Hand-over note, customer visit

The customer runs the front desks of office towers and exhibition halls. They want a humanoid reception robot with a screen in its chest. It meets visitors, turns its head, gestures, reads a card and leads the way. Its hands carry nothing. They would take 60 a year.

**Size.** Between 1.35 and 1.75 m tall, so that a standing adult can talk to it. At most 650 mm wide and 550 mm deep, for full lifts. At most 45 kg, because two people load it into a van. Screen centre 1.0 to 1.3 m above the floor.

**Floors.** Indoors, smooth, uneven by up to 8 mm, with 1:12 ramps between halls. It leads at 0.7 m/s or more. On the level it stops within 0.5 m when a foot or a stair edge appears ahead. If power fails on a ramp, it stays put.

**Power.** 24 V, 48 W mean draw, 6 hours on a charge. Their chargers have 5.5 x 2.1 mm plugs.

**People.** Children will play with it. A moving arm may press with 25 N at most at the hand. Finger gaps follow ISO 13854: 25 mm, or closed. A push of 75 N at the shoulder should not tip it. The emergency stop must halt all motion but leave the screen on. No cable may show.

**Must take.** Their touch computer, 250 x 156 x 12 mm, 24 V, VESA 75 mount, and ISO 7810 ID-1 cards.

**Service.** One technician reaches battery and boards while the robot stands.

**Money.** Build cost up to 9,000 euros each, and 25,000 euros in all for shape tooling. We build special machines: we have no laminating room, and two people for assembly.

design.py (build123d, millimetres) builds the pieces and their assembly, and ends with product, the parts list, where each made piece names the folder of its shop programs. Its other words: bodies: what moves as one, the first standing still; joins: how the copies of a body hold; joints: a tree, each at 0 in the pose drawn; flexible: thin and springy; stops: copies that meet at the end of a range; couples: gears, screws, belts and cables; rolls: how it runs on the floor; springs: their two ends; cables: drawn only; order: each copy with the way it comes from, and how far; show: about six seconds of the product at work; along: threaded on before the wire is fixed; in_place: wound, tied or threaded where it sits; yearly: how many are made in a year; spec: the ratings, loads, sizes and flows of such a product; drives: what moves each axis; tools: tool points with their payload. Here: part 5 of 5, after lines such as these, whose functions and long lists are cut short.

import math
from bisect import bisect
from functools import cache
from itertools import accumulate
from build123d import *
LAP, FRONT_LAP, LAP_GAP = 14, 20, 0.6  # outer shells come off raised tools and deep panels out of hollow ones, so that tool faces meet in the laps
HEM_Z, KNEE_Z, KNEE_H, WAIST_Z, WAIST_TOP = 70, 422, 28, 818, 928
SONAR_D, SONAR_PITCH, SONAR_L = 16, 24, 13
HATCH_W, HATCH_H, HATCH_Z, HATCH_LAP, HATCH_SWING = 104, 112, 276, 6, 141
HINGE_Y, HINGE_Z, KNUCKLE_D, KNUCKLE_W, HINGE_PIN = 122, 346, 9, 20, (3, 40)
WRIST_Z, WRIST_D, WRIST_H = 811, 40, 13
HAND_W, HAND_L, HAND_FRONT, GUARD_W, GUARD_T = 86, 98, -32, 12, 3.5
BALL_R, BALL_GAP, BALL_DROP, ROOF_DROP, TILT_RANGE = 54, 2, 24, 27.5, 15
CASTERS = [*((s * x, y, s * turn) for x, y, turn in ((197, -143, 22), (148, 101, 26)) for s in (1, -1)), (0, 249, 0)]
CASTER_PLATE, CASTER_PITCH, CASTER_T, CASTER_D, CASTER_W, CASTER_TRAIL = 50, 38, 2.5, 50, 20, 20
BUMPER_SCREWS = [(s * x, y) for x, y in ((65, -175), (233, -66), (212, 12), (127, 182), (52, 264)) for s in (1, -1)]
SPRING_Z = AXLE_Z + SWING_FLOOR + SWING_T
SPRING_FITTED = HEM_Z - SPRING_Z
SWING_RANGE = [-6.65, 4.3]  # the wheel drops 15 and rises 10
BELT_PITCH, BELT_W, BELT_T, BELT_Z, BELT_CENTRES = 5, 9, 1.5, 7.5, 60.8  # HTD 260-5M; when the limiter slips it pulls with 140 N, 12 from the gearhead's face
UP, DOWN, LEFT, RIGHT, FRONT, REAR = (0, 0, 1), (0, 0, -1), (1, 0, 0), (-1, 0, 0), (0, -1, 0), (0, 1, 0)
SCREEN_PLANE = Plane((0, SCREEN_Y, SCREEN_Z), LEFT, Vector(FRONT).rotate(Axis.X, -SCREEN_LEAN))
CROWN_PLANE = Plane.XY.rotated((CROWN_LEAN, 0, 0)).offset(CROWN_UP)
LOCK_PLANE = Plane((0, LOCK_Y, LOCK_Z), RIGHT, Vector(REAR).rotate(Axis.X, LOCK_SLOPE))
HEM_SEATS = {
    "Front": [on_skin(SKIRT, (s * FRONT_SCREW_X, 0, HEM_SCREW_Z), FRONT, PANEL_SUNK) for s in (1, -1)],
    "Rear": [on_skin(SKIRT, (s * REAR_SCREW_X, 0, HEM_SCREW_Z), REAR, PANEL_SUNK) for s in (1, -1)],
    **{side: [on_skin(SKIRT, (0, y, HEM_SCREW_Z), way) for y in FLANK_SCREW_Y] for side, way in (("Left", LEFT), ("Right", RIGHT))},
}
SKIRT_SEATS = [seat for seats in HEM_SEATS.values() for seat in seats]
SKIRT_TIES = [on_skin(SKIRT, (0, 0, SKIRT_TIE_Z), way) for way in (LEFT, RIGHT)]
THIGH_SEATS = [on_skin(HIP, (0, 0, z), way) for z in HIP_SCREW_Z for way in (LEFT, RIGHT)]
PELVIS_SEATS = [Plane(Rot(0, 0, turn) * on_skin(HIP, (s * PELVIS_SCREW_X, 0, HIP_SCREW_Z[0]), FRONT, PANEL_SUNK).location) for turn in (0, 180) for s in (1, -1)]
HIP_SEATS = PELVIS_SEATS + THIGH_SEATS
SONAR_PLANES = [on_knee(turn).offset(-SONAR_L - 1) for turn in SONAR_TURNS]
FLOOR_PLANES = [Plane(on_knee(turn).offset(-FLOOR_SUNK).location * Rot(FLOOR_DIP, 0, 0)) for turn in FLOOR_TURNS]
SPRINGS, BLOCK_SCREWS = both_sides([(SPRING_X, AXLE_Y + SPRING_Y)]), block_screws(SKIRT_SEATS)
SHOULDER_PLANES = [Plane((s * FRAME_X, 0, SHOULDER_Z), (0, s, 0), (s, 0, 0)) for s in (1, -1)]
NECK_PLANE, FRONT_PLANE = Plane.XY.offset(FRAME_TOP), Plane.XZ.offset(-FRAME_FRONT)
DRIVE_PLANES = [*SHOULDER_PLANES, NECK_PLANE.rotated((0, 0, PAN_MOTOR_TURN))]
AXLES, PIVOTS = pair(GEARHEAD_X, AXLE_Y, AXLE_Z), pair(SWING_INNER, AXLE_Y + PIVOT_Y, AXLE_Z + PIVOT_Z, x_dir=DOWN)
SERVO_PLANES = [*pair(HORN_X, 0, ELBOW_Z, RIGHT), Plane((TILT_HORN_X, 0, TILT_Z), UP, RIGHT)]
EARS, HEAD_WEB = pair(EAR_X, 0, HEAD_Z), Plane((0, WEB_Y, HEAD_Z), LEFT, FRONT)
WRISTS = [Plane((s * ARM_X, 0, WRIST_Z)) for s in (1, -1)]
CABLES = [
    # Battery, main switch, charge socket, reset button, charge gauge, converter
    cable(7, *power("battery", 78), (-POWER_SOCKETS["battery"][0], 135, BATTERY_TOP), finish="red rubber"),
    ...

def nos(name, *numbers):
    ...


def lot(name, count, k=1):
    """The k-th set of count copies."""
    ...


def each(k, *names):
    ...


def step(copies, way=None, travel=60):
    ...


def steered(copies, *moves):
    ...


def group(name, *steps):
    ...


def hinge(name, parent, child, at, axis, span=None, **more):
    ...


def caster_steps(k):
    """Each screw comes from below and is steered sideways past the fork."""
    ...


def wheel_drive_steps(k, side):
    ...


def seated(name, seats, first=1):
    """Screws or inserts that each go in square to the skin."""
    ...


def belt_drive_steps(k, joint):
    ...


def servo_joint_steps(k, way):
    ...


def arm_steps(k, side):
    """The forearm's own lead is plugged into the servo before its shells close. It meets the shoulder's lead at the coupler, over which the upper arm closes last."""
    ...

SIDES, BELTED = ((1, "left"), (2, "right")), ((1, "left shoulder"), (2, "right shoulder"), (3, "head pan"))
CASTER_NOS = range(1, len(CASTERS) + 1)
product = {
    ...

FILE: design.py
    "joints": [
        *(hinge(f"{side} suspension", "body", f"{side} swing arm", PIVOTS[k - 1].origin, LEFT, SWING_RANGE) for k, side in SIDES),
        *(hinge(f"{side} wheel", f"{side} swing arm", f"{side} wheel", AXLES[k - 1].origin, LEFT) for k, side in SIDES),
        *(hinge(f"caster swivel {k}", "body", f"caster fork {k}", (x, y, HEM_Z - 11), UP) for k, (x, y, _) in enumerate(CASTERS, 1)),
        *(hinge(f"caster wheel {k}", f"caster fork {k}", f"caster wheel {k}", (x, y + CASTER_TRAIL, CASTER_D / 2), LEFT) for k, (x, y, _) in enumerate(CASTERS, 1)),
        *(hinge(f"{side} shoulder", "body", f"{side} upper arm", SHOULDER_PLANES[k - 1].origin, RIGHT, [-20, 90]) for k, side in SIDES),
        *(hinge(f"{side} elbow", f"{side} upper arm", f"{side} forearm", SERVO_PLANES[k - 1].origin, RIGHT, [0, 90]) for k, side in SIDES),
        hinge("head pan", "body", "neck", NECK_PLANE.origin, UP, [-60, 60]),
        hinge("head tilt", "neck", "head", SERVO_PLANES[2].origin, LEFT, [-TILT_RANGE, TILT_RANGE]),
        *(hinge(f"{joint} motor", "body", f"{joint} motor", DRIVE_PLANES[k - 1].from_local_coords((0, -BELT_CENTRES)), DRIVE_PLANES[k - 1].z_dir) for k, joint in BELTED),
        hinge("hatch", "body", "hatch", (0, HINGE_Y, HINGE_Z), LEFT, [0, HATCH_SWING], after={"lock": 90}, holds_by="hand"),
        hinge("lock", "hatch", "lock", LOCK_PLANE.origin, LOCK_PLANE.z_dir, [0, 90], holds_by=["Lock plug-1", "Lock barrel-1"]),
    ],
    "stops": [
        {"joint": f"{side} suspension", "at": at, "between": [f"{side.title()} swing arm-1", stop]} for k, side in SIDES for at, stop in zip(SWING_RANGE, (f"Spring post-{k}", "Base plate-1"))
    ],
    "couples": [{"follows": f"{joint} motor", "drive": joint, "between": each(k, "Motor pulley", "Joint pulley"), "belt": f"Belt-{k}"} for k, joint in BELTED],
    "springs": [{"copy": f"Spring-{k}", "from": [f"{side} swing arm", [*SPRINGS[k - 1], SPRING_Z]], "to": ["body", [*SPRINGS[k - 1], SPRING_Z + SPRING_FITTED]]} for k, side in SIDES],
    "rolls": {"along": list(FRONT), "wheels": [*([f"{side} wheel", f"Wheel-{k}"] for k, side in SIDES), *([f"caster wheel {k}", f"Caster wheel-{k}"] for k in CASTER_NOS)]},
    # Wheels: 0.191 N m x 30 x 0.8 at 100 rpm, which is 0.79 m/s. Belt drives: 3.2 N m x 2 x 0.95 at 10 rpm, of which the limiters pass 4.
    # The wheel brakes close without current: 0.06 N m x 30 on each gives 48 N at the floor, and a 1:12 ramp asks 34 N. The drivers' ramps are set to 0.8 m/s2.
    # Braking pitches the robot with 23 N m, skidding tyres with 38 N m at most; its tail lifts at 41 N m.
    # With 0.15 s of delay it stops from full speed in 0.38 m, and the floor sensors guard 0.5 m ahead of the bumper.
    # Down a ramp it is held to 0.4 m/s, and stops in 0.29 m.
    # Reversing and turning are held to 0.3 m/s at the bumper: it stops in 0.09 m, and they guard 0.2 m beside and behind.
    # A pull of 8 N on a hand (4 N m) slips the limiter, at 2 of the gearhead's 10 N m. Each is set by the force measured at the hand. The joint finds its zero again each time it passes its home sensor.
    # The peaks, and the head's lower ratings, are current limits, set low so that a joint stalls on a hand in its way.
    "drives": [
        *({"joint": f"{side} wheel", "by": each(k, "Wheel gearmotor", "Wheel shaft"), "rated": 4.5, "peak": 9, "speed": 600, "brake": True} for k, side in SIDES),
        *({"joint": f"{side} shoulder", "by": each(k, "Joint gearmotor", "Joint motor shaft"), "rated": 4, "peak": 4, "speed": 45} for k, side in SIDES),
        *({"joint": f"{side} elbow", "by": each(k, "Servo", "Servo horn"), "rated": 2.5, "peak": 4, "speed": 60} for k, side in SIDES),
        {"joint": "head pan", "by": each(3, "Joint gearmotor", "Joint motor shaft"), "rated": 1.5, "peak": 3, "speed": 60},
        {"joint": "head tilt", "by": each(3, "Servo", "Servo horn"), "rated": 2, "peak": 4, "speed": 45},
    ],
    "tools": [{"on": f"Hand-{k}", "at": list(WRISTS[k - 1].from_local_coords((0, 0, -WRIST_H - HAND_L))), "payload_kg": 0} for k, _ in SIDES],  # the hands only gesture
    # Rails, each behind its own fuse on the power board
    #   Battery, 24 V, 25 A fuse, 21 A peak; the charge socket joins it through a diode and a 5 A fuse, ahead of the main switch.
    #   Logic, 24 V, 3 A fuse, 2 A: tablet, USB hub, amplifier, eye board, charge gauge, floor sensors and the 5 V 1 A regulators of motion and sensor board.
    #   Stop loop, 24 V, 2 A fuse, 0.6 A: latch relay, both power relays, both brakes and the wheel drivers' enable inputs.
    #     One contact of the stop button is in their feed, the other in the relays' return. Only the reset button sets the latch; a charger or a dead logic rail drops it.
    #   Brake release, 24 V, 1 A fuse, 0.45 A, ahead of the main switch: while its button is held both brakes lift with the wheel drivers off, and the robot rolls by hand.
    #   Drives, 24 V, 18.2 A peak, behind two 30 A relays in series, which close 0.3 s after a resistor has begun to charge the rail:
    #     each wheel driver 6.5 A (10 A fuse), converter 2.8 A (5 A fuse), trunk to the three bridges 2.4 A (5 A fuse).
    #     A 30 V suppressor diode takes what the motors generate when they are moved by hand with the relays open.
    #   Servos, 12 V 5 A, from the converter, whose current limit protects their leads.
    # Loads
    #   Wheel motors with their Hall sensors: one wheel driver each, on the drive rail and the RS-485 bus. Their brakes: the power board's two brake outputs.
    #   Shoulder and pan gearmotors with their encoders and home sensors: three DRV8871 bridges and inputs of the motion board.
    #   Elbow and tilt servos with their encoders: servo rail and RS-485 bus from the motion board, through the hollow shafts. No upper joint has a brake, and there is no fan.
    #   Contact strip, six floor sensors, three sonars and the watch for a welded relay: sensor board, on the RS-485 bus.
    #     Wheel drivers and brakes run only while its watchdog powers the alive line. A touch, a foot, a stair edge, a flat battery or a fault takes that away.
    #     Arms and head keep their power, and the tablet may then back away from the cause, or go on when it has gone.
    #   Stop, reset and release buttons: power board. Eye board: motion board. Speakers: amplifier.
    #   Cameras, card reader, microphones, amplifier and motion board: USB hub, and from there the tablet.
    "cables": CABLES,
    "order": [
        step("Base plate-1"), step("Deck bush-1", UP),
        step("Bumper-1", DOWN), step(lot("Bumper screw", len(BUMPER_SCREWS)), DOWN), {"put": ["Contact strip-1"], "in_place": "wound"},
        *(s for k in CASTER_NOS for s in caster_steps(k)),
        *(s for k, side in SIDES for s in wheel_drive_steps(k, side)),
        group("column", step("Column foot-1"), step("Column-1", UP), step(lot("Column sleeve", 2), REAR), step(lot("Rivet nut", 2), FRONT), step(nos("Rivet nut", 3, 4, 5, 6), REAR)),
        group("spine", step("Bridge-1"), step("@column", UP), step(lot("Foot bolt", 4), UP), step(lot("Foot nut", 4), DOWN, 80)),
        step("@spine", UP, 100), step(lot("Bridge screw", 4), UP, 100),
        group(
            "drivers", step("Driver tray-1"), step(lot("Standoff", 4, 4), REAR), step(lot("Wheel driver", 2), FRONT), step(lot("Module screw", 4), FRONT),
            step("Sensor board-1", FRONT), step(lot("Board screw", 4, 4), FRONT),
        ),
        step("@drivers", FRONT), step(lot("Tray screw", 2), FRONT),
        group(
            "supply", step("Power tray-1"), step(lot("Standoff", 4), FRONT), step("Converter-1", REAR), step(nos("Module screw", 5, 6), REAR),
            step("Power board-1", REAR), step(lot("Board screw", 4), REAR),
        ),
        step("@supply", REAR), step(lot("Tray screw", 2, 2), REAR),
        step("Battery tray-1", UP), step(lot("Battery pad", 3, 2), UP), step("Battery-1", UP),
        group("strap", step("Battery strap-1"), step(lot("Battery pad", 3), DOWN, 120)),
        step("@strap", UP, 120), step(lot("Strap screw", 4), UP, 120),
        *(group(f"{side} block", step(f"{side} block-1"), *seated("Skirt insert", seats, 2 * k + 1)) for k, (side, seats) in enumerate(HEM_SEATS.items())),
        *(step(f"@{side} block", UP) for side in HEM_SEATS), step(lot("Block washer", 8), UP), step(lot("Block screw", 8), UP),
        group(
            "knee", step("Knee band-1"), *seated("Knee insert", SKIRT_TIES), *seated("Hip insert", HIP_SEATS[:6]),
            *(steered(f"Sonar-{k}", plane.z_dir * -SONAR_L, (0, 0, -60)) for k, plane in enumerate(SONAR_PLANES, 1)),
            *seated("Floor sensor", FLOOR_PLANES),
        ),
        step("@knee", UP, 760), step("Hub screw-1", REAR, 80), {"put": lot("Cable tie", 3), "in_place": "tied"},
        group(
            "waist", step("Waist-1"), *seated("Hip insert", HIP_SEATS[6:], 7), *(steered(f"Seam tongue-{k}", Vector(way) * LAP, (0, 0, 60)) for k, way in ((1, RIGHT), (2, LEFT))),
            step("Depth camera-1", FRONT), step(lot("Depth camera screw", 2), UP, 90),
            step(each(1, "Stop button", "Release button"), REAR), steered("Stop button nut-1", (0, -40, 0), (0, 0, 200)),
        ),
        step("@waist", UP, 390), step("Hub screw-2", REAR, 80),
        step("Pelvis-1", FRONT, 200), step("Pelvis-2", REAR, 200), *seated("Hip screw", PELVIS_SEATS),
        step("Thigh-1", LEFT, 200), step("Thigh-2", RIGHT, 200), *seated("Hip screw", THIGH_SEATS, 5),
        group(
            "shoulders", step("Shoulder frame-1"), step("Frame front-1", FRONT, 130), step(lot("Standoff", 4, 2), FRONT), *(s for k, joint in BELTED for s in belt_drive_steps(k, joint)),
            step("Motion board-1", REAR), step(lot("Board screw", 4, 2), REAR),
            step("Amplifier-1", REAR), step(nos("Module screw", 7, 8), REAR), step("USB hub-1", FRONT, 130), step(nos("Module screw", 9, 10), FRONT, 130),
        ),
        step("@shoulders", UP, 200), step(lot("Frame bolt", 2), REAR),
        group("bracket", step("Reader bracket-1"), step("Card reader-1", DOWN), step(lot("Reader screw", 2), UP, 160)),
        step("@bracket", FRONT, 120), step(lot("Frame nut", 2), FRONT, 20),
        step("Collar-1", UP, 120), step(lot("Collar screw", 3), UP, 120),
        *(s for k, side in SIDES for s in arm_steps(k, side)),
        step("Neck-1", UP), step("Neck yoke-1", UP), step(lot("Yoke screw", 4), UP, 100), *servo_joint_steps(3, UP),
        group(
            "head frame", step("Head bracket-1"), step(lot("Standoff", 4, 3), REAR, 100), step("Eye board-1", FRONT), step(lot("Board screw", 4, 3), FRONT),
            step("Head camera-1", FRONT), step(lot("Head camera screw", 2), REAR),
        ),
        step("@head frame", FRONT, 100), step(lot("Tilt screw", 4), RIGHT),
        group("face", step("Face shell-1"), step(lot("Face insert", 4), REAR, 80), step("Visor-1", FRONT), step("Crown-1", CROWN_PLANE.z_dir)),
        step("@face", FRONT, 160), step(lot("Face screw", 4), REAR, 120), step("Head back-1", REAR, 100),
        *(
            s
            for k, ear in enumerate(EARS, 1)
            for s in (step(f"Ear ring-{k}", ear.z_dir), step(lot("Ear screw", 4, k), ear.z_dir), step(f"Speaker-{k}", ear.z_dir), step(f"Ear cap-{k}", ear.z_dir))
        ),
        group("chest", step("Chest-1"), step(["Left chest rib-1", "Right chest rib-1"], REAR, 120)),
        step("@chest", FRONT, 150), step(lot("Chest screw", 4), FRONT, 80),
        group(
            "screen", step("Screen housing-1"), step(lot("Screen insert", 4), REAR), step("Microphone array-1", REAR), step("Tablet-1", SCREEN_PLANE.z_dir),
            step(lot("Tablet screw", 4), -SCREEN_PLANE.z_dir),
        ),
        step("@screen", FRONT, 150), step(lot("Screen screw", 4), REAR, 160),
        group("back", step("Back-1"), step(["Upper rib-1", "Lower rib-1"], FRONT, 120)),
        step("@back", REAR, 150), step(lot("Back screw", 4), REAR, 80),
        group("switches", step("Switch panel-1"), step(each(1, "Main switch", "Charge gauge", "Reset button", "Charge socket"), REAR), step("Socket nut-1", FRONT)),
        group("hatch", step("Hatch-1"), step(each(1, "Lock barrel", "Lock plug"), LOCK_PLANE.z_dir), step("Lock nut-1", -LOCK_PLANE.z_dir)),
        group(
            "rear skirt", step("Skirt rear-1"), step("@switches", FRONT),
            step("@hatch", LOCK_PLANE.z_dir), step("Hatch hinge-1", REAR), step("Hatch pin-1", LEFT, 120), *(step(copy, -LOCK_PLANE.z_dir) for copy in each(1, "Lock cam", "Cam screw")),
        ),
        step("@rear skirt", REAR, 200), step("Skirt front-1", FRONT, 200), *seated("Skirt screw", SKIRT_SEATS[:4]),
        step("Left skirt-1", LEFT, 260), step("Right skirt-1", RIGHT, 260), *seated("Skirt screw", SKIRT_SEATS[4:], 5), *seated("Knee screw", SKIRT_TIES),
    ],
    "show": [
        {"move": {"roll": 300}, "seconds": 1.2},
        {"move": {"head pan": 35, "head tilt": 12, "right shoulder": 70, "right elbow": 85}, "seconds": 1.6},
        {"move": {"head tilt": -8, "right elbow": 45}, "seconds": 0.7},
        {"move": {"head tilt": 0, "right elbow": 85}, "seconds": 0.7},
        {"move": {"head pan": -35, "right shoulder": 0, "right elbow": 0, "left shoulder": 65, "left elbow": 50}, "seconds": 1.6},
        {"move": {"head pan": 0, "left shoulder": 0, "left elbow": 0, "roll": 600}, "seconds": 1.5},
    ],
    "spec": {"size": [579, 496, 1570], "grams": 38000, "volts": 24, "watts": 48, "run_hours": 6},
}
